Hand-over note after the visit: tricopter for a 1:6 action figure

The customer flies model aircraft at club days. He wants a radio-controlled tricopter, styled as a flying trike, that carries his action figure as its rider. It is a single piece: one this year, with no repeat planned.

**Rider.** 300 mm tall, 220 g, 190 mm round the waist. It sits astride with its feet supported, must stay put in the hardest climb, and comes off without tools.

**Power.** He owns four-cell lithium packs: 14.8 V, 3,000 mAh, 310 g, 138 × 44 × 25 mm. They must fit and change without tools. He wants at least 8 minutes of hover per pack.

**Flying**
- Ready to fly with rider and pack: 2.2 kg at most.
- Lift in a balanced climb: at least twice the take-off weight.
- It must hold its heading while pitching at 120 degrees a second at full throttle.

**Ground**
- It rolls on three wheels and flies in dry weather from paving and mown grass.
- With the propellers turning, everything stays inside his 1.2 m square take-off board.
- On level ground no blade may come within 40 mm of the surface, whatever the controls do.
- It must stand on a 15 degree bank without tipping.

**Money.** Materials and bought parts should stay under 600 euros. His packs, transmitter and figure are not included.

**Our side.** This goes to our small model-making shop. There is one builder, no budget for moulds or other special tooling, and the smallest cutter he trusts is 2 mm. He must be able to reach everything that wears or breaks after the structure is finished.

The designer's answer:

## What 1.98 kg asks of three rotors

I budgeted 1.68 kg for the craft with its pack and 0.22 kg for the rider. The pieces as listed add up to about 1.64 kg before glue: 1.16 kg bought or metal, 0.08 kg of leads and 0.4 kg of plywood. Plywood and foam vary in weight, so I keep 80 g in hand above the budget and reckon with 1.98 kg, or 19.4 N.

Hover time sets the propeller. Three 16 inch propellers sweep 0.386 m². The ideal hover power is 19.4^1.5 / √(2 × 1.2 × 0.386) = 89 W. At 45% overall efficiency that is 198 W, or 13.4 A. Using 80% of the pack gives 2.4 Ah / 13.4 A = 10.7 minutes. Three 10 inch propellers would need about 21 A and last under 7 minutes, which is too short.

The take-off board sets the upper limit. The inner blade tips already pass only about 10 mm outside the wheel legs. Propellers of 20 inches would need arms some 50 mm longer and would sweep 1.21 m. With 16 inches the craft sweeps about 0.87 m by 1.02 m.

## One rotor ahead, two under the arms

The rider sits in the middle, so one rotor goes on the nose and two on swept rear arms. The rear rotors hang below their arms, which keeps a 42 mm wide arm out of each fast wake. The nose rotor must stand on top, because below it would strike the wheel fork.

Two rotors turn clockwise and one anticlockwise, so one rotor's drag torque is left over. Paired rotors on each corner would cancel it without moving parts. They add three motors, propellers and controllers at about 165 g a set, and even without a tilt drive the craft would reach about 2.4 kg. That breaks the mass limit.

So one rotor tilts. A rear one is a poor choice: the arm tip is 14.5 mm deep and a mini servo is 15 mm at its narrowest. The nose has room. The nose rotor carries about 42% of the weight, 8.2 N, some 0.27 m ahead of the centre of mass. About 4 degrees of tilt then cancels 0.17 N m of drag, and the rest of the travel steers.

## How far the nose may tilt

The flight board limits tilt to 35 degrees each way. If it fails to, the cradle's walls meet the body sides at 38 degrees. There the lowest blade tip is still about 44 mm above the floor, and the blades clear the foam balls by some 15 mm. At 45 degrees the tip would drop below 30 mm.

The cradle is a plywood box, 42 mm long, between two bulkheads 50 mm apart. It turns in two flanged ball bearings, 3 × 10 × 4 mm. Brass trunnions in its ends take the M3 pivot screws, since threads in plywood would not last. Glued bearings could not be changed, so these are a push fit in the bulkheads. The cradle keeps each flange within 0.6 mm of the plywood, so neither bearing can work its way out, even from a worn seat.

At full throttle the nose rotor holds about 0.155 N m s of spin (2.9 × 10⁻⁴ kg m² at 534 rad/s). Pitching at 120 degrees a second puts 0.32 N m on the tilt axis. The servo gives 0.4 N m continuously and 1.2 N m at its peak, so it holds 148 degrees a second for good. A horn, a ball link and an aluminium lever form a 1:1 parallelogram.

At full tilt the link's lever arm shrinks to 8.8 mm, so a stalled servo pulls 1.2 / 0.0088 = 136 N. With the rotor's thrust added, the more heavily loaded pivot bearing sees about 95 N, against a static rating near 200 N.

## Motors and current

I choose 4108 outrunners of 480 rpm per volt. They give 0.02 N m per ampere: 0.29 N m for good and 0.42 N m at 22 A. The nose rotor needs about 0.17 N m in hover. The propellers bolt straight to the bells, and the motors' own ball bearings carry the thrust. I estimate 20.5 N a rotor at full throttle.

Three motors then draw about 65 A. The pack is rated 90 A, each controller 30 A, and the T plug 60 A with 75 A in bursts. The controllers' low-voltage cut-off is off, because the craft falls if one rotor stops. An alarm warns of a flat pack.

Without a fuse, a short circuit would draw some 14.8 / 0.025 = 590 A, if pack and leads have 25 mΩ between them. An 80 A strip fuse in the plus lead carries the 65 A bursts and blows only on a short, when the craft would fall anyway.

## Flat sheet, slots and glue

With no moulds and one craft to build, the airframe is routed from 3 mm plywood: 46 plates in 30 shapes. Carbon plate would be stiffer, but it costs many times as much and is over twice as dense. The price aim settles it.

Plates join by tabs and half-lapped slots, with 0.1 mm of play on each side for glue. A 2 mm cutter leaves round inside corners, so each seat gets 1.1 mm radius reliefs and square edges go home. The parts hold each other in position while the glue sets.

Each arm is a box of two trusses with plates above and, outboard of the wheel legs, below, 64 mm deep at the root and 14.5 mm at the tip. At 20.5 N the root's top bars carry about 114 N on 36 mm², or 3 MPa. If they also took half the shear, bending would add 8 MPa. Good plywood stands 30 MPa or more. Three decks slot into arms and body and carry the root moment.

Three kinds of small metal piece do what plywood cannot. The trunnions are turned from brass. The lever is milled from aluminium bar, and the servo's nut blocks are sawn from square aluminium bar and tapped.

## The rider and his battery

The body is 56 mm wide, so the figure straddles it, with footrests standing out 22 mm on each side. At 3.5 g he pulls with 0.22 × 9.81 × 3.5 = 7.6 N. A 250 mm hook-and-loop belt passes round his waist and the seat back's struts. That leaves roughly 2 cm² of overlap, which holds about 15 N.

The pack lies across the body under the seat back, where it slides out sideways. Lengthwise it would be shut in between the cross plates. Tape of 17 cm² stops it sliding, and a strap holds it down.

## Standing on the grass

The wheels are bought: 100 mm behind and 84 mm in front, on 3 mm carbon rods that slide out once the ball at one end is pulled off and the collars are slackened. The track is 182 mm and the wheelbase 443 mm. The centre of mass lies about 57 mm inside the tipping line and an estimated 165 mm up, so the craft tips at about 19 degrees. A 120 mm track would tip at 13. Foam balls on the long rod ends touch down early and soften a lean.

## Leads, assembly and service

The controllers lie between the middle and top decks, and the flight board stands on spacers on the top deck. Phase leads run inside the arms. Those to the nose run over the hump with slack for the tilt. The power plug hangs in a loop where both halves can be gripped. The main fuse is taped inside the left body side and is reached from below.

The body is glued first, then the decks, then the arms. The cradle is built on the bench with lever, motor and link, and hung between the bulkheads. The servo slides in from below, and its screws are reached from the front through arches in the rear fork bearer. Motors, controllers, wheels, servo, main fuse and pivot bearings all come out again without breaking glue. Propellers go on after a test without them, before the pack is plugged in again.

## Check against the brief

- **Mass, 2.2 kg:** met on paper at 1.98 kg without the hoops; to be weighed with them.
- **Take-off board, 1.2 m:** met, 1.02 m at the widest.
- **Blade height, 40 mm:** met, about 44 mm at the tilt stop.
- **Hover, 8 minutes:** to be tested; estimate 10.7, or 10.7 × (1.98 / 2.2)^1.5 = 9.1 if the hoops use up the mass limit.
- **Lift, twice the weight:** to be tested. The nose rotor reaches its limit first, so a balanced climb has about 2.5 times the weight, or 2.25 times at 2.2 kg with the hoops.
- **Pitching at 120 degrees a second:** to be tested; the servo should hold 148.
- **15 degree bank:** to be tested; estimate 19. The wheels have no brake, so on a slope it must stand crosswise or be chocked.
- **Paving and mown grass:** to be tested. The nose balls sit (84 − 42) / 2 = 21 mm above the ground, so the customer must say how high his grass stands; taller grass calls for smaller balls.
- **Rider:** the belt is met on paper and opens by hand. His reach to the footrests and his knees' distance from the blades are to be tried with the figure.
- **Packs:** met; each gets a strip of loop tape, fits with 3 mm to spare above it and changes by hand.
- **Access after gluing:** met for motors, controllers, wheels, servo, link, main fuse and pivot bearings. The bearings push out inward once servo and cradle are off. A broken plate has to be cut out.
- **600 euros:** not costed; the parts and materials must be priced before release. Plywood, stock motors and the absence of tooling serve it.

One weak spot must go before release. The propellers are unguarded: each rotor needs a light hoop round its tips. How the hoops pass the 10 mm gap at the legs, tilt with the nose and stay within the 0.22 kg still free has to be worked out. The model still lacks the hoops.

Two others stay open. Yaw hangs on one servo with no brake; if it fails the craft spins, and the customer must be asked whether he will fly it so. The pack's own leads, and about 17 cm of plus lead between T plug and fuse, are not protected. The fuse must move up to the T plug, and he has to say whether each pack may get a fuse in its own plus lead. The bearings and electronics are unsealed, so this stays a dry-weather craft.

design.py (build123d, millimetres) builds the pieces and their assembly, and ends with product, the parts list, where each made piece names the folder of its shop programs. Its other words: bodies: what moves as one, the first standing still; joins: how the copies of a body hold; joints: a tree, each at 0 in the pose drawn; loops: pins that close a linkage; rolls: how it runs on the floor; cables: drawn only; order: each copy with the way it comes from, and how far; show: about six seconds of the product at work; along: threaded on before the wire is fixed; beside: lies by the product; in_place: wound, tied or threaded where it sits; carries: the load of its use; yearly: how many are made in a year; spec: the ratings, loads, sizes and flows of such a product; drives: what moves each axis; tools: tool points with their payload; balances: it walks, flies, swims or balances. Part 1 of 3:

FILE: design.py
"""A flying trike of routed plywood, with a tilting nose rotor and two rotors under its rear arms."""
import math

from build123d import *

# Airframe sizes count from a station just behind the main axle (x, to the nose), the middle (y, to the rider's left) and the body's lower edge (z).


def line(x, z, angle=0):
    """Where a cross plate lies in a side truss: its outer face starts at x, z and runs at that angle."""
    return Pos(x, z) * Rot(0, 0, angle)


def spot(place, t, v=0):
    """The point t along a line and v outside it."""
    return tuple((place * Pos(t, v)).position)[:2]


# Plywood and its joints
PLY = 3
PLAY = 0.1  # on each side of a tab or slot, for the glue
RELIEF = 1.1  # radius cut into inside corners, so that square edges seat behind a 2 mm cutter
OPEN = 4  # how far an open cut runs out past the edge
WINDOW_R = 4
EAR_R = 4
LEAD_IN = 0.8  # chamfer at a slot's mouth
M3_CLEAR, TAP_DRILL, TAP_ROOM = 3.4, 2.5, 1.5

# Body
BODY_HALF = 28
BODY_REAR, BODY_FRONT = 124, 490
CHORD = 12  # width of the truss bars
HEAD_Z, HEAD_LENGTH = 126, 26
BACK_ANGLE, BACK_LENGTH, BACK_SETBACK = 55, 91, 2.5
SEAT_LENGTH = 31
HUMP_X, HUMP_Z, SLOPE = 283, 114.5, 21
DASH_LENGTH = 45
HEAD = line(BODY_REAR, HEAD_Z)
BACK = line(*spot(HEAD, HEAD_LENGTH), -BACK_ANGLE)
SEAT = line(*spot(BACK, BACK_LENGTH))
HUMP = line(HUMP_X, HUMP_Z, -SLOPE)
DASH = line(*spot(HUMP, 0, -DASH_LENGTH), 90 - SLOPE)
RAMP_RUN = Vector(spot(DASH, 0)) - Vector(spot(SEAT, SEAT_LENGTH))
RAMP = line(*spot(SEAT, SEAT_LENGTH), math.degrees(math.atan2(RAMP_RUN.Y, RAMP_RUN.X)))
NOSE_Z = HUMP_Z - (BODY_FRONT - HUMP_X) * math.tan(math.radians(SLOPE))
HEAD_TABS, HEAD_WINDOW = [(8, 18)], (8, 19, 18)  # windows: from, to, half width
BACK_TABS, BACK_WINDOWS = [(12, 36), (68, 84)], [(10, 41, 20), (50, 81, 20)]
SEAT_TABS, SEAT_WINDOW = [(8, 23)], (9, 23, 20)
RAMP_TABS, RAMP_WINDOW = [(11, 32)], (9, 33, 19)
DASH_TABS = [(10, 32)]
HUMP_TABS, HUMP_WINDOW = [(0, 10), (50, 84), (116, 128)], (11, 61, 18)
HUMP_BAY, HUMP_THROAT = (72, 114, 18), 9  # the front window, and half the gap from it to the pivot screw
SEAT_TRUSS_WINDOW = [(215, 41, 3), (250, 44, 4), (255, 32, 6), (246, CHORD, 4), (236, CHORD, 4)]  # corners: x, z, radius
LOW_TRUSS_WINDOW = [(258, CHORD, 4), (275, 61, 4), (356, CHORD, 2.5)]
HIGH_TRUSS_REAR = 8  # the high window's rear edge, from the dash

# Footrests
FOOT_X, FOOT_Z = 365, 22.5  # where heel and toe plates meet
HEEL_ANGLE, TOE_ANGLE = 31, 43
FOOT_HALF, FOOT_LENGTH, FOOT_GAP, FOOT_SLOT, FOOT_R = 50, 38, 0.5, 7, 8
HEEL = line(FOOT_X, FOOT_Z, -HEEL_ANGLE) * Pos(-FOOT_GAP - FOOT_LENGTH, 0)
TOE = line(FOOT_X, FOOT_Z, TOE_ANGLE) * Pos(FOOT_GAP, 0)
TOE_EDGE = 35  # the high window's lower edge along the toe plate

# Nose: u runs down the hump's top from its peak, w stands square on it
TILT = 35
CRADLE_U, PIVOT_W = 163, 2
BULKHEAD_GAP = 50
BULKHEAD_US = (CRADLE_U - BULKHEAD_GAP / 2 - PLY, CRADLE_U + BULKHEAD_GAP / 2)  # rear faces
EAR_HALF = 38
BULKHEAD_LOW, BULKHEAD_EAR, BULKHEAD_PEAK, BULKHEAD_LAP = -28, 3, 15, -14
SERVO_PLATE_U, SERVO_PLATE_TOP, SERVO_PLATE_LOW, SERVO_PLATE_LAP = 149, -28, -62, -46
BUMPER_ZS, BUMPER_REAR, BUMPER_FRONT, BUMPER_LAP, BUMPER_R = (23, 33), 471, 492, 482, 10
CRADLE_LENGTH, CRADLE_HALF, CRADLE_TOP, CRADLE_LOW = 42, 21, 17, -10
CRADLE_SIDE_TAB, CRADLE_END_TAB, CRADLE_CORNER_TAB = 24, 16, (-4, 5)
BEARING_D, BEARING_BORE, BEARING_W, BEARING_FLANGE_D, BEARING_FLANGE = 10, 3, 4, 11.5, 1  # F623ZZ
BEARING_RACE_D, BEARING_SEAT = 4.8, 9.97  # a push fit in the plywood, so that the bearings can be changed
BEARING_FLOAT = 0.3  # under each flange: the pivot screws draw the bearings to the cradle's length
TRUNNION_D, TRUNNION_SEAT, TRUNNION_FLANGE_D, TRUNNION_FLANGE, TRUNNION_CHAMFER = 5, 5.1, 12, 1.5, 0.3
TRUNNION_REACH = (BULKHEAD_GAP - CRADLE_LENGTH) / 2 - BEARING_FLANGE - BEARING_FLOAT

# Tilt drive: horn, link and lever make a parallelogram, 1:1
CRANK = (11, -3)  # ball from its axis, across and up, with the rotor upright
SERVO_Y, SERVO_W = -10, -52  # so low that a straight driver reaches its screws from the front, between tyre and fork bearers
SERVO_LENGTH, SERVO_WIDTH, SERVO_BELOW, SERVO_ABOVE = 35, 15, 21, 8
SERVO_EARS, SERVO_EAR, SERVO_HOLES, SERVO_HOLE_D = 49.5, 2.5, 44, 3.2
SERVO_BOSS_D, SERVO_BOSS_TOP, SPLINE_D, SPLINE_TOP = 12, 10, 5.9, 13  # 25-tooth spline
HORN_HUB_D, HORN_TIP_D, HORN_ARM = 9, 6, 3.5
NUT_BLOCK, NUT_BLOCK_LENGTH = 6, 16  # square bar
LEVER_DEPTH, LEVER_HEIGHT, LEVER_LUG, LEVER_FOOT, LEVER_ROOT_R = 12, 20, 6, 3, 1  # from 20 x 12 bar
LEVER_SCREW_W, LEVER_THREAD, KEY_HOLE = 2, 6.5, 6
BALL_D, BALL_NECK_D, BALL_W, EYE_D, EYE_W, EYE_SHANK_D, EYE_LENGTH, EYE_THREAD = 6, 4.6, 6, 9, 3.4, 5, 16, 9.5
BALL_U = (LEVER_LUG + BALL_W) / 2  # ahead of the cradle's middle
SERVO_U = SERVO_PLATE_U + PLY
HORN_TOP = CRADLE_U + BALL_U - BALL_W / 2 - SERVO_U
LINK_LENGTH = math.hypot(SERVO_Y, PIVOT_W - SERVO_W)
LINK_ROD = 40

# Undercarriage
ROD_D, ROD_SEAT, WHEEL_BORE = 3, 3.1, 3.2  # with their collars slackened, the rods draw out by hand to change a wheel
COLLAR_D, COLLAR_W, GRUB_D, GRUB_LENGTH = 8, 4, 2.5, 3  # between hub and cheek, where they locate both wheel and rod
MAIN_D, NOSE_D, TYRE_W, HUB_D, HUB_W, HUB_WEB, HUB_RIM, HUB_BOSS_D, HUB_RIB, HUB_RIBS = 100, 84, 26, 49, 22, 2, 1.5, 7, 1.2, 6
MAIN_AXLE_X, MAIN_AXLE_Z, NOSE_AXLE_X, NOSE_AXLE_Z = 13, -62, 456, -52.5
FORK_GAP, WHEEL_FLOAT, TRACK_HALF = 32, 0.3, 91
COLLAR_Y = FORK_GAP / 2 - PLAY - COLLAR_W / 2
CHEEK_HALF, CHEEK_TOP, CHEEK_KNEE, CHEEK_TIP_R, CHEEK_LAP = 31, 19, 2, 7, 9
CHEEK_WINDOW = (16, -4, -42)  # half width, top, point
BEARER_FROM_AXLE, BEARER_TOP, BEARER_LAP = 20, 20, 10
BEARER_ARCHES = [(4.5, 25), (10, 12)]  # height, half width: the driver's way to the servo's ears, and to its horn
LEG_HALF, LEG_KNEE, LEG_LAP = 32, 18, 33
LEG_WINDOW = (20, 12, -58)
FLOAT_D, FLOAT_BORE = 42, 2.4
NOSE_FLOAT_Y, MAIN_FLOAT_Y, ROD_END = 131, 380, 23  # both rods are centred on the craft, each left ball opposite the right one

# Hub decks
DECK_ZS = (36, 57, 78)
DECK_REAR, DECK_WIDEST, DECK_FRONT = (-4, 42), (98, 57), (160, 40)  # x, half width
DECK_CORNER_R, DECK_SIDE_R, DECK_LAP = 7, 160, 142
DECK_CROSS_WINDOW, DECK_FRONT_WINDOW = (80, 104, 42), (126, 150, 11)
DECK_WIRE_WINDOW, DECK_WIRE_WELL = (38, 61, 10), (20, 62, 8)  # in the top deck; in the others
DECK_RELIEF_X = 151  # between the body sides the lower deck ends here, clear of the battery's tray and strap

# Arms: s runs along the arm's middle from the craft's middle
ARM_X, SWEEP, ARM_HALF = 34, 10, 21
ARM_ROOT, ARM_LAP, ARM_TOP, ARM_LOW = 6, 30, 87, 23
ARM_KINK, ARM_KNEE, ARM_RISE, ARM_BELLY, ARM_TIP_DEPTH = 121, 118, 17, 222, 14.5
BELLY = line(*spot(line(ARM_KNEE, ARM_LOW, ARM_RISE), ARM_BELLY), 180 + ARM_RISE)  # runs in from the tip
ROOF_RUN = Vector(spot(BELLY, 0, -ARM_TIP_DEPTH)) - Vector(ARM_KINK, ARM_TOP)
ROOF = line(ARM_KINK, ARM_TOP, math.degrees(math.atan2(ROOF_RUN.Y, ROOF_RUN.X)))
ROOT_ROOF = line(ARM_ROOT, ARM_TOP)
ARM_SILL, ARM_CHORD, ARM_WINDOW_R, LADDER_HALF = 44, 9, 3, 12
ARM_BAYS = [(46, 104), (114, 153), (164, 205), (215, 256)]
ARM_SILL_END = (120, 126)  # the sill drops to the lower chord between these
ROOT_ROOF_TABS, ROOT_ROOF_WINDOW = [(32, 52), (82, 102)], (8, 105, LADDER_HALF)
ROOF_TABS = [(17, 33), (64, 82), (109, 126), (151, 168), (192, ROOF_RUN.length)]
ROOF_WINDOWS = [(10, 90, LADDER_HALF), (101, ROOF_RUN.length - 7.5, LADDER_HALF + 1)]  # the outer one lets a key at all four motor screws
BELLY_LENGTH, BELLY_TABS = 217, [(56, 76), (118, 138), (180, 200)]
BELLY_WINDOWS = [(56, 103, LADDER_HALF), (113, 156, LADDER_HALF), (166, 207, LADDER_HALF)]
PAD_LENGTH, PAD_TABS, PAD_SLOT, MOTOR_FROM_TIP = 43, [(7, 31)], (33, 38, 3.5), 20

# Motor: 4108 outrunner, base holes M3 at 19 and 25, propeller seat 4 mm with two M3 at 12
MOTOR_D, MOTOR_H, MOTOR_FOOT_D, MOTOR_FOOT, MOTOR_RIM = 46, 25, 35, 4, 5.5
MOTOR_HOLES = [spot(line(0, 0, angle), pitch / 2) for angle, pitch in ((45, 25), (135, 19), (225, 25), (315, 19))]
MOTOR_CLIP_HOLE, MOTOR_VENTS, MOTOR_VENT = 9, 10, (5, 7)
RING_LOW, RING_TOP, RING_WALL, BELL_RIM, BELL_SEAT_D, BELL_SKIN = 6, 19, 1.2, 21.5, 18, 2
BELL_SPOKES, BELL_WINDOW, BELL_FORK = 4, [(9.5, -4.5), (19.5, -8), (21, 0), (19.5, 8), (9.5, 4.5)], [(14, 0), (20.3, -4.5), (20.3, 4.5)]
STATOR_D, STATOR_LOW, STATOR_STACK, STATOR_YOKE_D, TEETH, TOOTH_W, TOOTH_SHOE = 40, 9, 8, 20, 18, 1.8, (1, 5.4)
COIL_SPAN, COIL_W, COIL_END = (11.5, 18.4), 3.8, 1.8
MAGNETS, MAGNET_W, AIR_GAP = 24, 4.2, 0.3
TUBE_D, TUBE_TOP, SHAFT_D, SHAFT_TOP, SHAFT_CLIP_D = 13, 18, 4, 32, 6.5
MOTOR_BEARING_D, MOTOR_BEARING_W, MOTOR_BEARING_ZS = 9, 4, (1, TUBE_TOP - 4)  # 684ZZ
MOTOR_LEAD = (25, 3.2)  # a point inside the leads' sleeve, 6 short of its outer end: from the axis, above the base

# Propeller, 16 x 5.5 inch
PROP_HUB, PROP_HUB_HALF, PROP_HOLES = 3.5, 10, 12
BLADE = [  # radius, leading edge, trailing edge, blade angle, thickness, camber
    (11, -PROP_HUB_HALF, PROP_HUB_HALF, 0, PROP_HUB, 0), (24, -10.5, 12, 4, 3.4, 0.2), (40, -11, 16.5, 14, 3.2, 0.8), (60, -11.5, 23.5, 18, 3, 1.5),
    (82, -11.5, 28, 15, 2.8, 1.8), (120, -9.5, 26, 10.5, 2.4, 1.6), (160, -6.5, 21.5, 8, 1.9, 1.2), (188, -3, 17.5, 7, 1.5, 0.8), (202.5, 3.5, 15.5, 6, 1.1, 0.4)]
ROTOR_ANGLES = {"nose": 93, "left": 150, "right": 93}

# Electrics
BOARD_X, BOARD_SIDE, BOARD_T, BOARD_HOLES, SPACER, SPACER_D = 88.5, 50.5, 1.6, 45, 5, 6  # KK2.1: 3 mm holes on a 45 mm square
PIN_PITCH, PIN, PIN_H, PIN_BASE, PLUG_H = 2.54, 0.64, 6, 2.5, 14  # servo plugs on 2.54 mm headers
HEADER_Y, OUTPUTS, INPUTS, OUTPUT_X, INPUT_X = 20.5, 8, 5, -4, -2
DISPLAY, DISPLAY_X, BUTTON, BUTTON_X, BUTTON_PITCH = (24, 32, 4), -3.5, (4, 6, 2.5), -21.5, 9
CHIP, CHIP_SPOTS, CAPACITOR, CAPACITOR_SPOT = (5, 5, 1.2), [(13.5, -7), (13.5, 4), (20.5, -1), (20.5, 11), (20.5, -12)], (7, 4.3, 3), (14, -21)
BUZZER_SPOT = (14, 19)
RECEIVER, RECEIVER_S = (22, 42, 13), 61
ESC, ESC_CAPACITOR_D, ESC_S, NOSE_ESC_X = (40, 24, 7), 8, 28, 129
BULLET_D, BULLET_PIN, BULLET_SLEEVE_D, BULLET_LENGTH, BULLET_PITCH = 3.5, 6, 5, 8, 6  # 3.5 mm bullet connectors
TAPE, TAPE_T = (16, 16), 1
BATTERY, BATTERY_T, BATTERY_R, BATTERY_ROOM = (44, 138, 25), 92, 3, 3  # room to lift a pack off the hook tape, and for a thicker or swollen one
BATTERY_END = (35, 16, 0.5)  # where the shrink wrap leaves each end open
GRIP, GRIP_T = (30, 2 * BODY_HALF), 1  # hook tape on the tray and loop tape on the pack, 17 cm2: 130 N along the pack, which weighs 3 N
TRAY = BACK * Pos(BATTERY_T, -CHORD - BATTERY_ROOM - BATTERY[2] - 2 * GRIP_T)
TRAY_HALF, TRAY_TABS, STRAP_W, STRAP_T = 17, [(-9, 9)], 16, 1.2
BATTERY_POST_X, BATTERY_SILL = 157, 10
BELT_T, BELT_W, BELT_STOCK = 45.5, 10, 0.8  # at the seated rider's waist, on the seat back's cross bar
POWER_PLUG, POLE_PITCH, POLE_SLEEVE = (14, 12, 8), 7, (5.4, 9)
PLUG_SPOT, PLUG_HEADING = (183, -42, -62), -40  # it hangs in the loop of its leads, where both halves can be gripped, 140 mm from the nearest blade
SPLICE, SPLICE_X, SPLICE_PITCH, SPLICE_TIE_X = (21, 14, 22), 112, 7, 119
FUSE, FUSE_LUG, FUSE_SPOT = (41, 12, 10), (6, 57), (225, 8)  # the lugs' sleeves: diameter, and length from end to end
ALARM, ALARM_SPOT, BALANCE_PLUG, BALANCE_PITCH, BALANCE_POLES = (32, 24, 10), (133, 16), (15, 4, 8), 2.5, 5  # JST XH
TIE_W, TIE_T, TIE_HEAD = 2.5, 1, (4.6, 4.6, 3.4)
HUMP_TIE_U, BACK_TIE_T, NOSE_TIE_U, ROOT_TIE_X, ROOT_TIE_HALF, ARM_TIE_T = 49, 61, 140, 24, 12.7, 143
RECEIVER_TIE_Y = 3
PHASE_D, MAIN_LEAD_D, SIGNAL_D, CORE_D = 2.6, 4, 2, 1.2

# Rider, 1:6: each row is an oval section: height, middle (x, y), half depth, half width
RIDER_SPOT, RIDER_HEADING = (224.5, -114.5), -37
TORSO = [(148, -33, 2, 13, 24), (168, -42, 3, 20, 33), (192, -53, 4.5, 18, 28), (220, -66, 6, 22, 32), (238, -75, 6, 20, 35), (249, -81, 5.5, 14, 25), (255, -83, 5.5, 13, 15)]
TROUSER_LEGS = [[(46, 10, -18, 13, 12), (78, 3, -18, 16, 15), (109, -7, -18, 18.5, 16.5), (140, -26, -15, 20, 17.5), (174, -45, -10, 15, 14)],
                [(46, -2, 15, 13, 12), (78, -2, 16, 16, 15), (109, -7, 17, 18.5, 16.5), (140, -26, 18, 20, 17), (174, -45, 16, 15, 14)]]
SLEEVE = [(-12, 0, 0, 6, 5), (-3, 1, 0, 13, 12), (18, 5, 0, 14.5, 13.5), (44, 7, 0, 13.5, 12.5), (72, 2, 0, 12, 11), (84, 0, 0, 9.5, 8.5)]
SHOULDERS, WRISTS = [(-79, -24, 235), (-72, 38, 233)], [(-42, -92, 207), (-22, 65, 171)]
BOOT = [(0, 13, 0, 21, 10), (4, 13, 0, 21, 10), (11, 12, 0, 19.5, 9.5), (19, 7, 0, 13.5, 9), (29, 3, 0, 10, 8.5), (46, 0, 0, 11, 10)]
HAND = [(0, 0, 0, 5, 6), (6, 0, 0, 6, 8.5), (14, -1, 0, 8.5, 10), (22, -2, 0, 8, 9.5), (26, -3, 0, 4.5, 6)]
FACE = [(0, 0, 0, 11, 10), (6, 0, 0, 11.5, 10), (11, 0, 0, 14, 11), (20, -3, 0, 15, 12.5), (30, -5, 0, 15.5, 13), (40, -7, 0, 12, 10)]
HAIR = [(17, -11, 0, 8, 7), (28, -9, 0, 14, 13.5), (37, -5.5, 0, 17.5, 14), (43, -7, 0, 14.5, 11.5), (46, -8, 0, 7, 5.5)]
RIDER_NOSE = [(18, 12, 0, 3.5, 3), (20, 12, 0, 4, 2.6), (29, 9.5, 0, 1.6, 1.2)]
EAR = (22, -6, 13, 4.5, 3)  # height, x, y, radius, thickness
FEATURES = [(27, 7.5, -5.5, 5.5, 2), (27, 7.5, 5.5, 5.5, 2), (14, 11.5, 0, 8, 1)]  # eyes and mouth: height, floor, y, width, opening
KNEE_SEAMS, ELBOW_SEAMS, SEAM, PLACKET = (107, 128), (46, 60), (0.5, 1), (2, 3.5)  # heights; a seam's rise and width; the zip flap's half depth and half width
SOLE, FINGERS, FINGER_GAP, KNUCKLES = (3, 0.7), 4, 0.6, 18  # the sole's height and welt

# Fasteners, M3: head diameter and height; washer: bore, outside, thickness; nut: across flats, height
HEADS = {"cap": (5.5, 3), "pan": (5.6, 2.4), "button": (5.7, 1.65)}
SCREW_D, WASHER, NUT = 3, (3.2, 7, 0.5), (5.5, 2.4)
NYLON_RING = (5.2, 4)  # of an M3 lock nut: across, and the nut's whole height

ON_FLOOR = (Align.CENTER, Align.CENTER, Align.MIN)


# ---------------------------------------------------------------- sketches that the plywood pieces share

def outline(corners):
    """A polygon of (x, y) or (x, y, radius) corners."""
    with BuildSketch(mode=Mode.PRIVATE) as sketch:
        with BuildLine():
            Polyline(*[corner[:2] for corner in corners], close=True)
        make_face()
        for x, y, *radius in corners:
            if radius:
                fillet(sketch.vertices().sort_by_distance((x, y, 0))[0], radius[0])
    return sketch.sketch


def mirrored(corners):
    """The corners of one half, and their images across x."""
    return corners + [(x, -y, *radius) for x, y, *radius in reversed(corners) if y]


def window(start, end, half, radius=WINDOW_R):
    return outline(mirrored([(start, half, radius), (end, half, radius)]))


def notch(x0, x1, y0, y1):
    """Room for a tab, with a relief in each corner."""
    with BuildSketch(mode=Mode.PRIVATE) as sketch:
        with Locations(((x0 + x1) / 2, (y0 + y1) / 2)):
            Rectangle(x1 - x0, y1 - y0)
            with GridLocations(x1 - x0 - RELIEF * 1.2, y1 - y0 - RELIEF * 1.2, 2, 2):
                Circle(RELIEF)
    return sketch.sketch


def slot(mouth, end, y, width=PLY + 2 * PLAY):
    """Half of a cross joint along x: a chamfered mouth, and a square, relieved end to stop on."""
    way = math.copysign(1, end - mouth)
    half = [(mouth - way * OPEN, width / 2 + LEAD_IN), (mouth, width / 2 + LEAD_IN), (mouth + way * LEAD_IN, width / 2), (end, width / 2)]
    with BuildSketch(mode=Mode.PRIVATE) as sketch:
        with Locations((0, y)):
            add(outline(mirrored(half)))
        with Locations((end - way * RELIEF, y)):
            SlotCenterToCenter(width, 2 * RELIEF, rotation=90)
    return sketch.sketch


def upright_slot(x, mouth, end, width=PLY + 2 * PLAY):
    return Rot(0, 0, 90) * slot(mouth, end, -x, width)


def tab_seats(place, tabs):
    """The notches in a truss for the tabs of the plate on that line."""
    return [place * notch(start - PLAY - OPEN * (start == 0), end + PLAY, -PLY, OPEN) for start, end in tabs]


def tabbed(start, end, half, tabs):
    """A plate that lies between two trusses and reaches through them with its tabs."""
    stops = [start - OPEN, *[t for tab in tabs for t in tab], end + OPEN]
    gaps = [(a, b) for a, b in zip(stops[::2], stops[1::2]) if b - a > OPEN + PLAY]
    with BuildSketch(mode=Mode.PRIVATE) as sketch:
        add(outline(mirrored([(start, half), (end, half)])))
        for a, b in gaps:
            add([notch(a, b, half - PLY, half + OPEN), notch(a, b, -half - OPEN, PLY - half)], mode=Mode.SUBTRACT)
    return sketch.sketch


def side_slots(mouth, end, half=BODY_HALF):
    return [slot(mouth, end, side * (half - PLY / 2)) for side in (1, -1)]


def crossing(a, b):
    """Where two lines meet."""
    run = (b.inverse() * a * Pos(1, 0)).position - (start := (b.inverse() * a).position)
    return spot(a, -start.Y / run.Y)


def motor_holes():
    with BuildSketch(mode=Mode.PRIVATE) as sketch:
        Circle(MOTOR_CLIP_HOLE / 2)
        with Locations(*MOTOR_HOLES):
            Circle(M3_CLEAR / 2)
    return sketch.sketch


def plywood(blank, cuts=(), holes=()):
    """One routed plate: its blank, less cut-outs and (x, y, diameter) holes."""
    with BuildPart() as plate:
        with BuildSketch():
            add(blank)
            for cut in cuts:
                add(cut, mode=Mode.SUBTRACT)
        extrude(amount=PLY)
        for x, y, diameter in holes:
            with Locations((x, y, PLY)):
                Hole(diameter / 2)
    return plate.part


# ---------------------------------------------------------------- body

def make_body_side():
    profile = outline([(BODY_REAR, 0, WINDOW_R), (BODY_FRONT, 0), (BODY_FRONT, NOSE_Z), *[spot(edge, 0) for edge in (HUMP, DASH, RAMP, SEAT, BACK, HEAD)]])
    sill, post, strut, brow = line(0, BATTERY_SILL), line(BATTERY_POST_X, 0, 90), BACK * Pos(0, -CHORD), HUMP * Pos(0, -CHORD)
    battery_window = [(*crossing(strut, sill), 2), (*crossing(strut, post), 3), (*crossing(TRAY, post), 2), (*crossing(TRAY, sill), 2)]
    rear, front = DASH * Pos(0, -HIGH_TRUSS_REAR - PLY), line(*spot(TOE, TOE_EDGE), 90 - SLOPE)
    high_window = [(FOOT_X, FOOT_Z, RELIEF), (*spot(TOE, TOE_EDGE), 3), (*crossing(front, brow), 3), (*crossing(rear, brow), WINDOW_R), (*crossing(rear, HEEL), WINDOW_R)]
    skins = ((HEAD, HEAD_TABS), (BACK, BACK_TABS), (SEAT, SEAT_TABS), (RAMP, RAMP_TABS), (DASH, DASH_TABS), (HUMP, HUMP_TABS), (TRAY, TRAY_TABS))
    servo_mouth = -(HUMP_Z - (SERVO_PLATE_U + PLY / 2) * math.sin(math.radians(SLOPE))) / math.cos(math.radians(SLOPE))
    with BuildPart() as side:
        with BuildSketch():
            add(profile)
            add([outline(corners) for corners in (battery_window, SEAT_TRUSS_WINDOW, LOW_TRUSS_WINDOW, high_window)], mode=Mode.SUBTRACT)
            for edge, tabs in skins:
                add(tab_seats(edge, tabs), mode=Mode.SUBTRACT)
            for edge in (HEEL, TOE):
                add(tab_seats(edge, [(FOOT_SLOT, FOOT_LENGTH - FOOT_SLOT)]), mode=Mode.SUBTRACT)
            add([slot(BODY_REAR, DECK_LAP, z - PLY / 2) for z in DECK_ZS], mode=Mode.SUBTRACT)
            add([slot(BODY_FRONT + LEAD_IN, BUMPER_LAP, z - PLY / 2) for z in BUMPER_ZS], mode=Mode.SUBTRACT)
            add([HUMP * upright_slot(u + PLY / 2, 0, BULKHEAD_LAP) for u in BULKHEAD_US], mode=Mode.SUBTRACT)
            add(HUMP * upright_slot(SERVO_PLATE_U + PLY / 2, servo_mouth, SERVO_PLATE_LAP), mode=Mode.SUBTRACT)
            add([upright_slot(NOSE_AXLE_X + way * BEARER_FROM_AXLE, 0, BEARER_LAP) for way in (1, -1)], mode=Mode.SUBTRACT)
        extrude(amount=PLY)
    return side.part


def make_head_plate():
    return plywood(tabbed(0, HEAD_LENGTH, BODY_HALF, HEAD_TABS), [window(*HEAD_WINDOW)])


def make_seat_back():
    return plywood(tabbed(BACK_SETBACK, BACK_LENGTH, BODY_HALF, BACK_TABS), [window(*w) for w in BACK_WINDOWS])


def make_seat():
    return plywood(tabbed(0, SEAT_LENGTH, BODY_HALF, SEAT_TABS), [window(*SEAT_WINDOW)])


def make_seat_ramp():
    return plywood(tabbed(0, RAMP_RUN.length, BODY_HALF, RAMP_TABS), [window(*RAMP_WINDOW)])


def make_dash():
    return plywood(tabbed(0, DASH_LENGTH - PLY, BODY_HALF, DASH_TABS))


def make_hump_top():
    start, end, half = HUMP_BAY
    length = BULKHEAD_US[0] - PLAY
    bay = outline(mirrored([(start, half, WINDOW_R), (end, half, WINDOW_R), (end, HUMP_THROAT, WINDOW_R), (length + OPEN, HUMP_THROAT)]))
    return plywood(tabbed(0, length, BODY_HALF, HUMP_TABS), [window(*HUMP_WINDOW), bay])


def make_footrest():
    blank = outline(mirrored([(0, FOOT_HALF, FOOT_R), (FOOT_LENGTH, FOOT_HALF)]))
    return plywood(blank, side_slots(0, FOOT_SLOT) + side_slots(FOOT_LENGTH, FOOT_LENGTH - FOOT_SLOT))


def make_battery_tray():
    return plywood(tabbed(-TRAY_HALF, TRAY_HALF, BODY_HALF, TRAY_TABS))


def deck_blank():
    return outline(mirrored([(*DECK_REAR, DECK_CORNER_R), (*DECK_WIDEST, DECK_SIDE_R), (*DECK_FRONT, DECK_CORNER_R)]))


def deck_cuts():
    arm_slots = [line(ARM_X, 0, side * (90 + SWEEP)) * cut for side in (1, -1) for cut in side_slots(DECK_WIDEST[1], ARM_LAP, ARM_HALF)]
    return [window(*DECK_CROSS_WINDOW, 6), *side_slots(DECK_FRONT[0], DECK_LAP), *arm_slots]


BOARD_SCREWS = [(BOARD_X + i * BOARD_HOLES / 2, j * BOARD_HOLES / 2) for j in (-1, 1) for i in (-1, 1)]


def make_top_deck():
    return plywood(deck_blank(), [*deck_cuts(), window(*DECK_FRONT_WINDOW), window(*DECK_WIRE_WINDOW)], [(x, y, M3_CLEAR) for x, y in BOARD_SCREWS])


def make_middle_deck():
    return plywood(deck_blank(), [*deck_cuts(), window(*DECK_FRONT_WINDOW), window(*DECK_WIRE_WELL)])


def make_lower_deck():
    relief = window(DECK_RELIEF_X, DECK_FRONT[0] + 2 * OPEN, BODY_HALF, 2)
    tie_holes = [(SPLICE_TIE_X, side * (SPLICE[0] + TIE_T) / 2, M3_CLEAR) for side in (1, -1)]
    return plywood(deck_blank(), [*deck_cuts(), relief, window(*DECK_WIRE_WELL)], tie_holes)


# ---------------------------------------------------------------- nose

def make_bulkhead():
    blank = outline(mirrored([(BULKHEAD_LOW, EAR_HALF, EAR_R), (BULKHEAD_EAR, EAR_HALF, EAR_R), (BULKHEAD_PEAK, 0, 20)]))
    return plywood(blank, side_slots(BULKHEAD_LOW, BULKHEAD_LAP), [(PIVOT_W, 0, BEARING_SEAT)])


def make_servo_plate():
    blank = window(SERVO_PLATE_LOW, SERVO_PLATE_TOP, EAR_HALF, EAR_R)
    across, along = SERVO_WIDTH / 2 + 2 * PLAY, SERVO_LENGTH / 2 + 2 * PLAY
    opening = notch(SERVO_PLATE_LOW - OPEN, SERVO_W + across, -along, along)  # open below, so that the servo slides in and out of the glued nose
    return plywood(blank, [opening, *side_slots(SERVO_PLATE_TOP, SERVO_PLATE_LAP)], [(SERVO_W, side * SERVO_HOLES / 2, M3_CLEAR) for side in (1, -1)])


def make_nut_block():  # glued behind the servo plate
    with BuildPart() as nut_block:
        Box(NUT_BLOCK, NUT_BLOCK_LENGTH, NUT_BLOCK, align=ON_FLOOR)
        Hole(SCREW_D / 2)  # M3
    return nut_block.part


def make_bumper():
    return plywood(outline(mirrored([(BUMPER_REAR, EAR_HALF, 1), (BUMPER_FRONT, EAR_HALF, BUMPER_R)])), side_slots(BUMPER_REAR, BUMPER_LAP))


def fork_bearer(sill, cuts=()):
    return plywood(window(0, BEARER_TOP, EAR_HALF, 3), [*side_slots(BEARER_TOP, BEARER_LAP), *side_slots(sill, CHEEK_LAP, FORK_GAP / 2 + PLY), *cuts])


def make_fork_bearer():
    return fork_bearer(0)


def make_rear_fork_bearer():
    return fork_bearer(BEARER_ARCHES[0][0], [window(-OPEN, height, half, 2) for height, half in BEARER_ARCHES])


def vee(middle, half, top, knee, axle_z):
    """A wheel cheek: square shoulders about middle, tapering to a round tip about the axle at x = 0."""
    with BuildSketch(mode=Mode.PRIVATE) as sketch:
        flanks = []
        for way in (1, -1):
            to_knee = Vector(middle + way * half, knee - axle_z)
            angle = math.degrees(math.atan2(to_knee.Y, to_knee.X) - way * math.acos(CHEEK_TIP_R / to_knee.length))
            flanks.append([spot(line(0, axle_z, angle), CHEEK_TIP_R), (middle + way * half, knee, 10), (middle + way * half, top, 3)])
        add(outline(flanks[0] + flanks[1][::-1]))
        with Locations((0, axle_z)):
            Circle(CHEEK_TIP_R)
    return sketch.sketch


def make_fork_cheek():
    half, top, point = CHEEK_WINDOW
    slots = [upright_slot(way * BEARER_FROM_AXLE, CHEEK_TOP, CHEEK_LAP) for way in (1, -1)]
    opening = outline([(-half, top, 3), (0, point, 5), (half, top, 3)])
    return plywood(vee(0, CHEEK_HALF, CHEEK_TOP, CHEEK_KNEE, NOSE_AXLE_Z), [opening, *slots], [(0, NOSE_AXLE_Z, ROD_SEAT)])


def make_cradle_top():
    half = CRADLE_LENGTH / 2
    side_tabs = tabbed(PLY - half, half - PLY, CRADLE_HALF, [(-CRADLE_SIDE_TAB / 2, CRADLE_SIDE_TAB / 2)])
    shoulders = [Rot(0, 0, turn) * notch(half - PLY, half + OPEN, *sorted((side * CRADLE_END_TAB / 2, side * (CRADLE_HALF + OPEN)))) for turn in (0, 180) for side in (1, -1)]
    return plywood(side_tabs + window(-half, half, CRADLE_HALF - 2 * PLY, 1), [motor_holes(), *shoulders])


def make_cradle_wall():
    half, (low, high) = CRADLE_LENGTH / 2, CRADLE_CORNER_TAB
    top_seat = notch(-CRADLE_SIDE_TAB / 2 - PLAY, CRADLE_SIDE_TAB / 2 + PLAY, CRADLE_TOP - 2 * PLY, CRADLE_TOP + OPEN)
    end_seats = [notch(half - PLY, half + OPEN, low - PLAY, high + PLAY), notch(-half - OPEN, PLY - half, low - PLAY, high + PLAY)]
    return plywood(outline([(-half, CRADLE_LOW), (half, CRADLE_LOW), (half, CRADLE_TOP), (-half, CRADLE_TOP)]), [top_seat, *end_seats], [(0, LEVER_SCREW_W, M3_CLEAR)])


def make_cradle_end():
    top_seat = notch(CRADLE_TOP - 2 * PLY, CRADLE_TOP + OPEN, -CRADLE_END_TAB / 2 - PLAY, CRADLE_END_TAB / 2 + PLAY)
    key_hole = (CRANK[1], CRANK[0], KEY_HOLE)  # the lever's ball screw goes in here
    return plywood(tabbed(CRADLE_LOW, CRADLE_TOP, CRADLE_HALF, [CRADLE_CORNER_TAB]), [top_seat], [(0, 0, TRUNNION_SEAT), key_hole])


def make_trunnion():
    """Glued into the cradle's end; the pivot screw draws the bearing's inner ring against its nose."""
    with BuildPart() as trunnion:
        Cylinder(TRUNNION_FLANGE_D / 2, TRUNNION_FLANGE, align=ON_FLOOR)
        Cylinder(BEARING_RACE_D / 2, TRUNNION_REACH, align=ON_FLOOR)
        with Locations((0, 0, -PLY)):
            Cylinder(TRUNNION_D / 2, PLY, align=ON_FLOOR)
        chamfer(trunnion.edges().group_by(Axis.Z)[0], TRUNNION_CHAMFER)
        Hole(BEARING_BORE / 2)  # M3
    return trunnion.part


LEVER_TOP, LEVER_LENGTH = CRADLE_TOP - 2 * PLY, (CRADLE_LENGTH + LEVER_LUG) / 2 - PLY - 2 * PLAY
LEVER_BALL = (CRADLE_HALF - PLY - CRANK[0], CRANK[1])


def make_tilt_lever():
    """Its foot lies in the corner of the cradle's wall, top and rear end, epoxied and screwed on the bench; the link's 140 N at stall put 2 MPa on the glue"""
    with BuildPart() as lever:
        with Locations((0, LEVER_TOP)):
            Box(LEVER_DEPTH, LEVER_HEIGHT, LEVER_LENGTH, align=(Align.MIN, Align.MAX, Align.MIN))
        with Locations((LEVER_FOOT, LEVER_TOP, LEVER_LUG)):
            Box(LEVER_DEPTH, LEVER_HEIGHT, LEVER_LENGTH, align=(Align.MIN, Align.MAX, Align.MIN), mode=Mode.SUBTRACT)
        fillet(lever.edges().filter_by(Axis.Y).sort_by_distance((LEVER_FOOT, 0, LEVER_LUG))[0], LEVER_ROOT_R)
        with Locations(Plane((0, LEVER_SCREW_W, LEVER_LUG / 2), z_dir=(-1, 0, 0))):
            Hole(SCREW_D / 2, LEVER_THREAD)  # M3, for the screw through the cradle's wall
            Hole(TAP_DRILL / 2, LEVER_THREAD + TAP_ROOM)
        with Locations(LEVER_BALL):
            Hole(SCREW_D / 2)  # M3, for the link's ball
    return lever.part


# ---------------------------------------------------------------- arms

LEG_YS = [TRACK_HALF + way * (FORK_GAP + PLY) / 2 for way in (-1, 1)]
SKEW_SLOT = PLY / math.cos(math.radians(SWEEP)) + PLY * math.tan(math.radians(SWEEP)) + 2 * PLAY


def arm_side(forward):
    """The truss that lies so far ahead of the arm's middle; the legs cross it askew."""
    profile = outline([(ARM_ROOT, ARM_LOW), (ARM_KNEE, ARM_LOW), spot(BELLY, 0), spot(BELLY, 0, -ARM_TIP_DEPTH), spot(ROOF, 0), spot(ROOT_ROOF, 0)])
    sill, floor, ceiling, flat = line(0, ARM_SILL), BELLY * Pos(0, -ARM_CHORD), ROOF * Pos(0, -ARM_CHORD), ROOT_ROOF * Pos(0, -ARM_CHORD)
    first, second, *outer = ARM_BAYS
    bays = [[(first[0], sill), (first[1], sill), (first[1], flat), (first[0], flat)],
            [(second[0], sill), (ARM_SILL_END[0], sill), (ARM_SILL_END[1], floor), (second[1], floor), (second[1], ceiling), (second[0], ceiling)],
            *[[(start, floor), (end, floor), (end, ceiling), (start, ceiling)] for start, end in outer]]
    legs = [(y - forward * math.sin(math.radians(SWEEP))) / math.cos(math.radians(SWEEP)) for y in LEG_YS]
    with BuildPart() as side:
        with BuildSketch():
            add(profile)
            add([outline([(*crossing(line(s, 0, 90), edge), ARM_WINDOW_R) for s, edge in bay]) for bay in bays], mode=Mode.SUBTRACT)
            roof_tabs = [*ROOF_TABS[:-1], (ROOF_TABS[-1][0], ROOF_RUN.length + OPEN)]
            for edge, tabs in ((ROOT_ROOF, ROOT_ROOF_TABS), (ROOF, roof_tabs), (BELLY, BELLY_TABS)):
                add(tab_seats(edge, tabs), mode=Mode.SUBTRACT)
            add([BELLY * notch(start - PLAY, end + PLAY, -2 * PLY - 2 * PLAY, -PLY + PLAY) for start, end in PAD_TABS], mode=Mode.SUBTRACT)
            add([slot(ARM_ROOT, ARM_LAP, z - PLY / 2) for z in DECK_ZS], mode=Mode.SUBTRACT)
            add([upright_slot(s, ARM_LOW, LEG_LAP, SKEW_SLOT) for s in legs], mode=Mode.SUBTRACT)
        extrude(amount=PLY)
    return side.part


def make_arm_front():
    return arm_side(ARM_HALF - PLY / 2)


def make_arm_rear():
    return arm_side(PLY / 2 - ARM_HALF)


def make_arm_root_top():
    return plywood(tabbed(0, ARM_KINK - ARM_ROOT, ARM_HALF, ROOT_ROOF_TABS), [window(*ROOT_ROOF_WINDOW, ARM_WINDOW_R)])


def make_arm_top():
    return plywood(tabbed(0, ROOF_RUN.length, ARM_HALF, ROOF_TABS), [window(*w, ARM_WINDOW_R) for w in ROOF_WINDOWS])


def pad_cuts():
    return [Pos(MOTOR_FROM_TIP, 0) * motor_holes(), window(*PAD_SLOT, RELIEF)]


def make_arm_bottom():
    return plywood(tabbed(0, BELLY_LENGTH, ARM_HALF, BELLY_TABS), [*pad_cuts(), *[window(*w, ARM_WINDOW_R) for w in BELLY_WINDOWS]])


def make_motor_pad():
    return plywood(tabbed(0, PAD_LENGTH, ARM_HALF, PAD_TABS), pad_cuts())


def make_receiver_shelf():
    """Glued between the left arm's trusses, flush with their sills; its bevelled corner butts on the inner leg"""
    inner, far, skew = ARM_HALF - PLY, RECEIVER_S + RECEIVER[0] / 2, math.tan(math.radians(SWEEP))
    leg_face = (LEG_YS[0] - PLY / 2) / math.cos(math.radians(SWEEP))
    return plywood(outline([(far - RECEIVER[0], -inner), (leg_face - inner * skew, -inner), (far, (far - leg_face) / skew), (far, inner), (far - RECEIVER[0], inner)]))


def leg(y):
    middle, (half, top, point) = ARM_X - MAIN_AXLE_X - y * math.tan(math.radians(SWEEP)), LEG_WINDOW
    slots = [upright_slot(middle + way * (ARM_HALF - PLY / 2) / math.cos(math.radians(SWEEP)), ARM_SILL, LEG_LAP, SKEW_SLOT) for way in (1, -1)]
    opening = outline([(middle - half, top, WINDOW_R), (0, point, 5), (middle + half, top, WINDOW_R)])
    return plywood(vee(middle, LEG_HALF, ARM_SILL, LEG_KNEE, MAIN_AXLE_Z), [opening, *slots], [(0, MAIN_AXLE_Z, ROD_SEAT)])


def make_inner_leg():
    return leg(LEG_YS[0])


def make_outer_leg():
    return leg(LEG_YS[1])


# ---------------------------------------------------------------- bought: undercarriage

def tyre(diameter):
    with BuildPart() as ring:
        with BuildSketch(Plane.XZ):
            add(outline(mirrored([(HUB_D / 2, HUB_W / 2), (HUB_D / 2 + 4, TYRE_W / 2, 6), (diameter / 2, TYRE_W / 2, 11)])))
        revolve(axis=Axis.Z)
    return ring.part


def make_main_tyre():
    return tyre(MAIN_D)


def make_nose_tyre():
    return tyre(NOSE_D)


def make_wheel_hub():
    with BuildPart() as hub:
        Cylinder(HUB_D / 2, HUB_W)
        Cylinder(HUB_D / 2 - HUB_RIM, HUB_W, mode=Mode.SUBTRACT)
        Cylinder(HUB_D / 2 - HUB_RIM / 2, HUB_WEB + HUB_W / 2)
        with PolarLocations(HUB_D / 4, HUB_RIBS):
            Box(HUB_D / 2 - HUB_RIM, HUB_RIB, HUB_W - 2 * HUB_RIM)
        Cylinder(HUB_BOSS_D / 2, 2 * (COLLAR_Y - WHEEL_FLOAT) - COLLAR_W)
        Hole(WHEEL_BORE / 2)
    return hub.part


def make_wheel_collar():
    with BuildPart() as collar:
        Cylinder(COLLAR_D / 2, COLLAR_W)
        chamfer(collar.edges().filter_by(GeomType.CIRCLE), 0.3)
        Hole(ROD_SEAT / 2)
        with Locations(Plane.YZ):
            Cylinder(GRUB_D / 2, COLLAR_D / 2, align=ON_FLOOR, mode=Mode.SUBTRACT)  # M2.5
    return collar.part


def make_collar_screw():
    with BuildPart() as grub:
        with Locations((0, 0, -GRUB_LENGTH)):
            Cylinder(GRUB_D / 2, GRUB_LENGTH, align=ON_FLOOR)
        chamfer(grub.edges().group_by(Axis.Z)[0], 0.3)
        with BuildSketch():
            RegularPolygon(GRUB_D / 4, 6, major_radius=False)
        extrude(amount=-GRUB_D / 2, mode=Mode.SUBTRACT)
    return grub.part


def rod(half):
    with BuildPart() as stick:
        Cylinder(ROD_D / 2, 2 * half)
        chamfer(stick.edges().filter_by(GeomType.CIRCLE), 0.4)
    return stick.part


def make_nose_rod():
    return rod(NOSE_FLOAT_Y + ROD_END)


def make_main_rod():
    return rod(MAIN_FLOAT_Y + ROD_END)


def make_ball():
    with BuildPart() as ball:
        Sphere(FLOAT_D / 2)
        Hole(FLOAT_BORE / 2)
    return ball.part


# ---------------------------------------------------------------- bought: motor and propellers

def make_motor_base():
    inside = MOTOR_D / 2 - RING_WALL
    with BuildPart() as base:
        with BuildSketch(Plane.XZ):
            add(outline([(MOTOR_BEARING_D / 2, 0), (MOTOR_FOOT_D / 2, 0), (MOTOR_D / 2, MOTOR_FOOT), (MOTOR_D / 2, MOTOR_RIM), (inside, MOTOR_RIM), (inside, MOTOR_FOOT + 0.5),
                         (TUBE_D / 2 + 1, MOTOR_FOOT + 0.5), (TUBE_D / 2 + 1, STATOR_LOW), (TUBE_D / 2, STATOR_LOW), (TUBE_D / 2, TUBE_TOP), (MOTOR_BEARING_D / 2, TUBE_TOP)]))
        revolve(axis=Axis.Z)
        with Locations((0, 0, MOTOR_BEARING_ZS[0] + MOTOR_BEARING_W)):
            Cylinder(MOTOR_BEARING_D / 2, MOTOR_BEARING_ZS[1] - MOTOR_BEARING_ZS[0] - MOTOR_BEARING_W, align=ON_FLOOR)  # shoulder between the bearings
        Hole(MOTOR_BEARING_D / 2 - 0.7)
        with BuildSketch():
            with PolarLocations(inside - MOTOR_VENT[0] / 2 - 0.8, MOTOR_VENTS, 180 / MOTOR_VENTS):
                RectangleRounded(*MOTOR_VENT, 1.5)
            with Locations(*MOTOR_HOLES):
                Circle(1.5)  # M3
        extrude(amount=MOTOR_RIM, mode=Mode.SUBTRACT)
    return base.part


def make_motor_sleeve():
    with BuildPart() as sleeve:
        with BuildSketch(Plane.YZ.offset(MOTOR_D / 2)):
            with Locations((0, MOTOR_LEAD[1])):
                SlotOverall(3 * PHASE_D + 1, PHASE_D + 1)
        extrude(amount=MOTOR_LEAD[0] + 6 - MOTOR_D / 2)
    return sleeve.part


def make_motor_stator():
    with BuildPart() as stator:
        with BuildSketch(Plane.XY.offset(STATOR_LOW)):
            Circle(STATOR_YOKE_D / 2)
            with PolarLocations(STATOR_D / 4, TEETH):
                Rectangle(STATOR_D / 2 - 1, TOOTH_W)
            with PolarLocations(STATOR_D / 2 - TOOTH_SHOE[0] / 2 - 0.2, TEETH):
                Rectangle(*TOOTH_SHOE)
            Circle(TUBE_D / 2, mode=Mode.SUBTRACT)
        extrude(amount=STATOR_STACK)
    return stator.part


def make_motor_windings():
    start, end = COIL_SPAN
    with BuildPart() as coil:
        with BuildSketch(Plane.YZ.offset(start)):
            with Locations((0, STATOR_LOW + STATOR_STACK / 2)):
                SlotOverall(STATOR_STACK + 2 * COIL_END, COIL_W, rotation=90)
                Rectangle(TOOTH_W, STATOR_STACK, mode=Mode.SUBTRACT)
        extrude(amount=end - start)
    with BuildPart() as windings:
        with PolarLocations(0, TEETH):
            add(coil.part)
        with BuildSketch(Plane.XY.offset(STATOR_LOW - COIL_END + 0.4)):  # the wires from coil to coil
            Circle(start + 1)
            Circle(start - 0.5, mode=Mode.SUBTRACT)
        extrude(amount=1)
    return windings.part


def make_motor_bearing():
    with BuildPart() as bearing:
        Cylinder(MOTOR_BEARING_D / 2, MOTOR_BEARING_W, align=ON_FLOOR)
        Hole(SHAFT_D / 2 + 0.02)
    return bearing.part


def make_motor_shaft():
    with BuildPart() as shaft:
        with Locations((0, 0, -1.5)):
            Cylinder(SHAFT_D / 2, SHAFT_TOP + 1.5, align=ON_FLOOR)
        chamfer(shaft.edges().filter_by(GeomType.CIRCLE), 0.4)
        Cylinder(SHAFT_CLIP_D / 2, MOTOR_BEARING_ZS[0] - 0.05, align=ON_FLOOR)  # washer and circlip
    return shaft.part


def make_motor_ring():
    """The steel ring with its magnets."""
    inside = MOTOR_D / 2 - RING_WALL
    face = STATOR_D / 2 + AIR_GAP
    with BuildPart() as ring:
        with Locations((0, 0, RING_LOW)):
            Cylinder(MOTOR_D / 2, RING_TOP - RING_LOW, align=ON_FLOOR)
        Hole(inside)
        with Locations((0, 0, STATOR_LOW - 0.5)):
            with PolarLocations((face + inside) / 2, MAGNETS):
                Box(inside - face + 0.02, MAGNET_W, STATOR_STACK + 1, align=ON_FLOOR)
    return ring.part


def make_motor_bell():
    inside, seat = MOTOR_D / 2 - RING_WALL, BELL_SEAT_D / 2
    with BuildPart() as bell:
        with BuildSketch(Plane.XZ):
            add(outline([(SHAFT_D / 2, TUBE_TOP + 0.05), (SHAFT_D / 2 + 0.7, TUBE_TOP + 0.05), (SHAFT_D / 2 + 0.7, RING_TOP), (seat, RING_TOP), (seat, MOTOR_H - 1.5 - BELL_SKIN),
                         (inside, BELL_RIM - 1), (inside, RING_TOP), (MOTOR_D / 2, RING_TOP), (MOTOR_D / 2, BELL_RIM - 0.5), (inside, BELL_RIM + 0.7),
                         (seat, MOTOR_H - 1.2), (seat, MOTOR_H), (SHAFT_D / 2, MOTOR_H)]))
        revolve(axis=Axis.Z)
        with BuildSketch(Plane.XY.offset(RING_TOP)):
            with PolarLocations(0, BELL_SPOKES, 45):
                add(outline([(*corner, 1.5) for corner in BELL_WINDOW]))
            with PolarLocations(0, BELL_SPOKES):
                add(outline([(*corner, 1) for corner in BELL_FORK]))
            with GridLocations(PROP_HOLES, 0, 2, 1):
                Circle(1.5)  # M3
        extrude(amount=MOTOR_H - RING_TOP, mode=Mode.SUBTRACT)
    return bell.part

def aerofoil(radius, leading, trailing, angle, thickness, camber, hand):
    """A section of the blade; the one at the hub has flat faces."""
    half, flat = (trailing - leading) / 2 / math.cos(math.radians(angle)), camber == 0
    nose, tail = (thickness / 2, thickness / 2) if flat else (thickness * 0.3, max(thickness * (0.4 - camber / 5), 0.25))
    frame = line((leading + trailing) / 2, 0, -angle)
    ring = [(nose - half, nose), (-half / 5, camber + thickness / 2), (half - tail, tail), (half, 0), (half - tail, -tail), (-half / 5, camber - thickness / 2), (nose - half, -nose), (-half, 0)]
    points = [Vector(radius, hand * y, z + PROP_HUB / 2) for y, z in (spot(frame, *p) for p in ring)]
    return Face(Wire([Edge.make_spline([points[i], points[i + 1], points[(i + 2) % 8]], parameters=[0, 1, 2]) for i in (0, 2, 4, 6)]))


def propeller(hand):
    sections = [aerofoil(*row, hand) for row in BLADE]
    with BuildPart() as blade:
        loft(sections)
    with BuildPart() as prop:
        extrude(sections[0], amount=2 * BLADE[0][0], dir=(-1, 0, 0))
        with PolarLocations(0, 2):
            add(blade.part)
        Hole(SHAFT_D / 2 + 0.02)
        with GridLocations(PROP_HOLES, 0, 2, 1):
            Hole(1.6)
    return prop.part


def make_clockwise_propeller():
    return propeller(1)


def make_anticlockwise_propeller():
    return propeller(-1)


# ---------------------------------------------------------------- bought: tilt drive

def make_bearing_outer():
    with BuildPart() as ring:
        Cylinder(BEARING_D / 2, BEARING_W, align=ON_FLOOR)
        Cylinder(BEARING_FLANGE_D / 2, BEARING_FLANGE, align=ON_FLOOR)
        with Locations((0, 0, 0), (0, 0, BEARING_W)):
            Cylinder(BEARING_D / 2 - 0.9, 0.6, mode=Mode.SUBTRACT)  # shields
        Hole(BEARING_RACE_D / 2 + 0.03)
    return ring.part


def make_bearing_inner():
    with BuildPart() as ring:
        Cylinder(BEARING_RACE_D / 2, BEARING_W, align=ON_FLOOR)
        Hole(BEARING_BORE / 2 + 0.01)
    return ring.part


def make_servo_case():
    with BuildPart() as case:
        with BuildSketch(Plane.XY.offset(-SERVO_BELOW)):
            with Locations((-SERVO_Y, 0)):
                RectangleRounded(SERVO_LENGTH, SERVO_WIDTH, 1)
        extrude(amount=SERVO_BELOW + SERVO_ABOVE)
        with BuildSketch():
            with Locations((-SERVO_Y, 0)):
                RectangleRounded(SERVO_EARS, SERVO_WIDTH, 1.5)
                with GridLocations(SERVO_HOLES, 0, 2, 1):
                    Circle(SERVO_HOLE_D / 2, mode=Mode.SUBTRACT)
        extrude(amount=SERVO_EAR)
        Cylinder(SERVO_BOSS_D / 2, SERVO_BOSS_TOP, align=ON_FLOOR)
        Cylinder(SPLINE_D / 2 + 0.03, SERVO_BOSS_TOP, align=ON_FLOOR, mode=Mode.SUBTRACT)
    return case.part


def make_servo_output():  # the splined shaft with its aluminium horn and screw
    with BuildPart() as output:
        with Locations((0, 0, 0.05)):
            Cylinder(SPLINE_D / 2, SPLINE_TOP, align=ON_FLOOR)
        with Locations((0, 0, SERVO_BOSS_TOP + 0.3)):
            Cylinder(HORN_HUB_D / 2, HORN_TOP - SERVO_BOSS_TOP - 0.3, align=ON_FLOOR)
        with BuildSketch(Plane.XY.offset(HORN_TOP - HORN_ARM)):
            SlotCenterPoint(tuple(v / 2 for v in CRANK), CRANK, HORN_TIP_D)
            with Locations(CRANK):
                Circle(SCREW_D / 2, mode=Mode.SUBTRACT)  # M3
        extrude(amount=HORN_ARM)
        with Locations((0, 0, HORN_TOP)):
            Cylinder(HEADS["button"][0] / 2, HEADS["button"][1], align=ON_FLOOR)
    return output.part


def make_link_ball():
    with BuildPart() as ball:
        Sphere(BALL_D / 2)
        Cylinder(BALL_NECK_D / 2, BALL_W)
        Hole(SCREW_D / 2 + 0.02)
    return ball.part


def make_link_eye():
    with BuildPart() as eye:
        Cylinder(EYE_D / 2, EYE_W)
        with BuildSketch(Plane.YZ.offset(EYE_LENGTH)):
            Circle(EYE_SHANK_D / 2)
        extrude(amount=EYE_D / 2 - 0.5 - EYE_LENGTH)
        Sphere(BALL_D / 2 + 0.02, mode=Mode.SUBTRACT)
        with BuildSketch(Plane.YZ.offset(EYE_LENGTH)):
            Circle(SCREW_D / 2)  # M3
        extrude(amount=-EYE_THREAD, mode=Mode.SUBTRACT)
    return eye.part


def make_link_rod():
    with BuildPart() as stud:
        with Locations((0, 0, -LINK_ROD)):
            Cylinder(SCREW_D / 2, LINK_ROD, align=ON_FLOOR)
    return stud.part


# ---------------------------------------------------------------- bought: electrics

def block(size, radius):
    with BuildPart() as box:
        Box(*size, align=ON_FLOOR)
        fillet(box.edges().filter_by(Axis.Z), radius)
    return box.part


def make_flight_board():
    with BuildPart() as board:
        add(block((BOARD_SIDE, BOARD_SIDE, BOARD_T), 2))
        with GridLocations(BOARD_HOLES, BOARD_HOLES, 2, 2):
            Hole(1.6)
    return board.part


def make_display():
    with BuildPart() as display:
        add(block(DISPLAY, 0.5))
        chamfer(display.edges().group_by(Axis.Z)[-1], 0.3)
    return display.part


def make_button():
    with BuildPart() as button:
        Box(*BUTTON, align=ON_FLOOR)
        Cylinder(BUTTON[0] / 3, BUTTON[2] + 1.5, align=ON_FLOOR)
    return button.part


def make_chip():
    return block(CHIP, 0.3)


def make_capacitor():
    return block(CAPACITOR, 0.5)


def header(columns, rows=3):
    with BuildPart() as strip:
        Box(columns * PIN_PITCH, rows * PIN_PITCH, PIN_BASE, align=ON_FLOOR)
        with GridLocations(PIN_PITCH, PIN_PITCH, columns, rows):
            Box(PIN, PIN, PIN_BASE + PIN_H, align=ON_FLOOR)
    return strip.part


def make_output_header():
    return header(OUTPUTS)


def make_input_header():
    return header(INPUTS)


def make_buzzer_header():
    return header(1, 2)


def make_servo_plug():
    with BuildPart() as plug:
        Box(PIN_PITCH - 0.1, 3 * PIN_PITCH, PLUG_H, align=ON_FLOOR)
        chamfer(plug.edges().filter_by(Axis.Z).group_by(Axis.X)[0], 0.5)  # the key
        with GridLocations(0, PIN_PITCH, 1, 3):
            Box(PIN - 0.02, PIN - 0.02, PIN_H + 1, align=ON_FLOOR, mode=Mode.SUBTRACT)
    return plug.part


SOCKET = Pos(0, RECEIVER[1] / 2 - PIN_H, RECEIVER[2] / 2) * Rot(-90, 0, 0)  # floor of the receiver's plug bay


def make_receiver():
    with BuildPart() as receiver:
        Box(*RECEIVER, align=ON_FLOOR)
        fillet(receiver.edges(), 1.5)
        with Locations(SOCKET):
            Box(INPUTS * PIN_PITCH + 0.6, 3 * PIN_PITCH + 0.6, PIN_H, align=ON_FLOOR, mode=Mode.SUBTRACT)
            with GridLocations(PIN_PITCH, PIN_PITCH, INPUTS, 3):
                Box(PIN, PIN, PIN_H - 0.5, align=ON_FLOOR)
    return receiver.part


PHASE_SOCKETS = [Pos(ESC[0] / 2 + BULLET_LENGTH, k * BULLET_PITCH, ESC[2] / 2) * Rot(0, 90, 0) for k in (1, 0, -1)]  # their mouths


def make_speed_controller():
    """A sleeved board: the capacitor lies at the supply end, the heat sink's ribs on top, the phase sockets at the far end."""
    length, width, height = ESC
    with BuildPart() as esc:
        Box(*ESC, align=ON_FLOOR)
        fillet(esc.edges().filter_by(Axis.X), 2.5)
        with Locations((ESC_CAPACITOR_D / 2 + 1 - length / 2, 0, height)):
            Cylinder(ESC_CAPACITOR_D / 2, width - 8, rotation=(90, 0, 0))
        with Locations((5, 0, height)):
            with GridLocations(0, 4, 1, 5):
                Box(length - 16, 1.5, 3)
        bullet_socket = make_bullet_socket()
        with Locations(*[socket * Rot(180, 0, 0) for socket in PHASE_SOCKETS]):
            add(bullet_socket)
    return esc.part


def make_bullet_socket():
    with BuildPart(mode=Mode.PRIVATE) as socket:
        Cylinder(BULLET_SLEEVE_D / 2, BULLET_LENGTH, align=ON_FLOOR)
        Cylinder(BULLET_D / 2 - 0.015, BULLET_PIN + 0.5, align=ON_FLOOR, mode=Mode.SUBTRACT)
    return socket.part


def make_bullet_plug():
    with BuildPart() as bullet:
        Cylinder(BULLET_SLEEVE_D / 2, BULLET_LENGTH, align=ON_FLOOR)
        with Locations((0, 0, -BULLET_PIN)):
            Cylinder(BULLET_D / 2, BULLET_PIN, align=ON_FLOOR)
        chamfer(bullet.edges().group_by(Axis.Z)[0], 0.6)
        with BuildSketch():  # the pin is hollow, and slit into four springs
            Circle(BULLET_D / 2 - 0.7)
            Rectangle(BULLET_SLEEVE_D, 0.5)
            Rectangle(0.5, BULLET_SLEEVE_D)
        extrude(amount=-BULLET_PIN, mode=Mode.SUBTRACT)
    return bullet.part


def make_tape():
    return block((*TAPE, TAPE_T), 1)


def make_receiver_tape():
    return block((TAPE[0], RECEIVER[1], TAPE_T), 1)
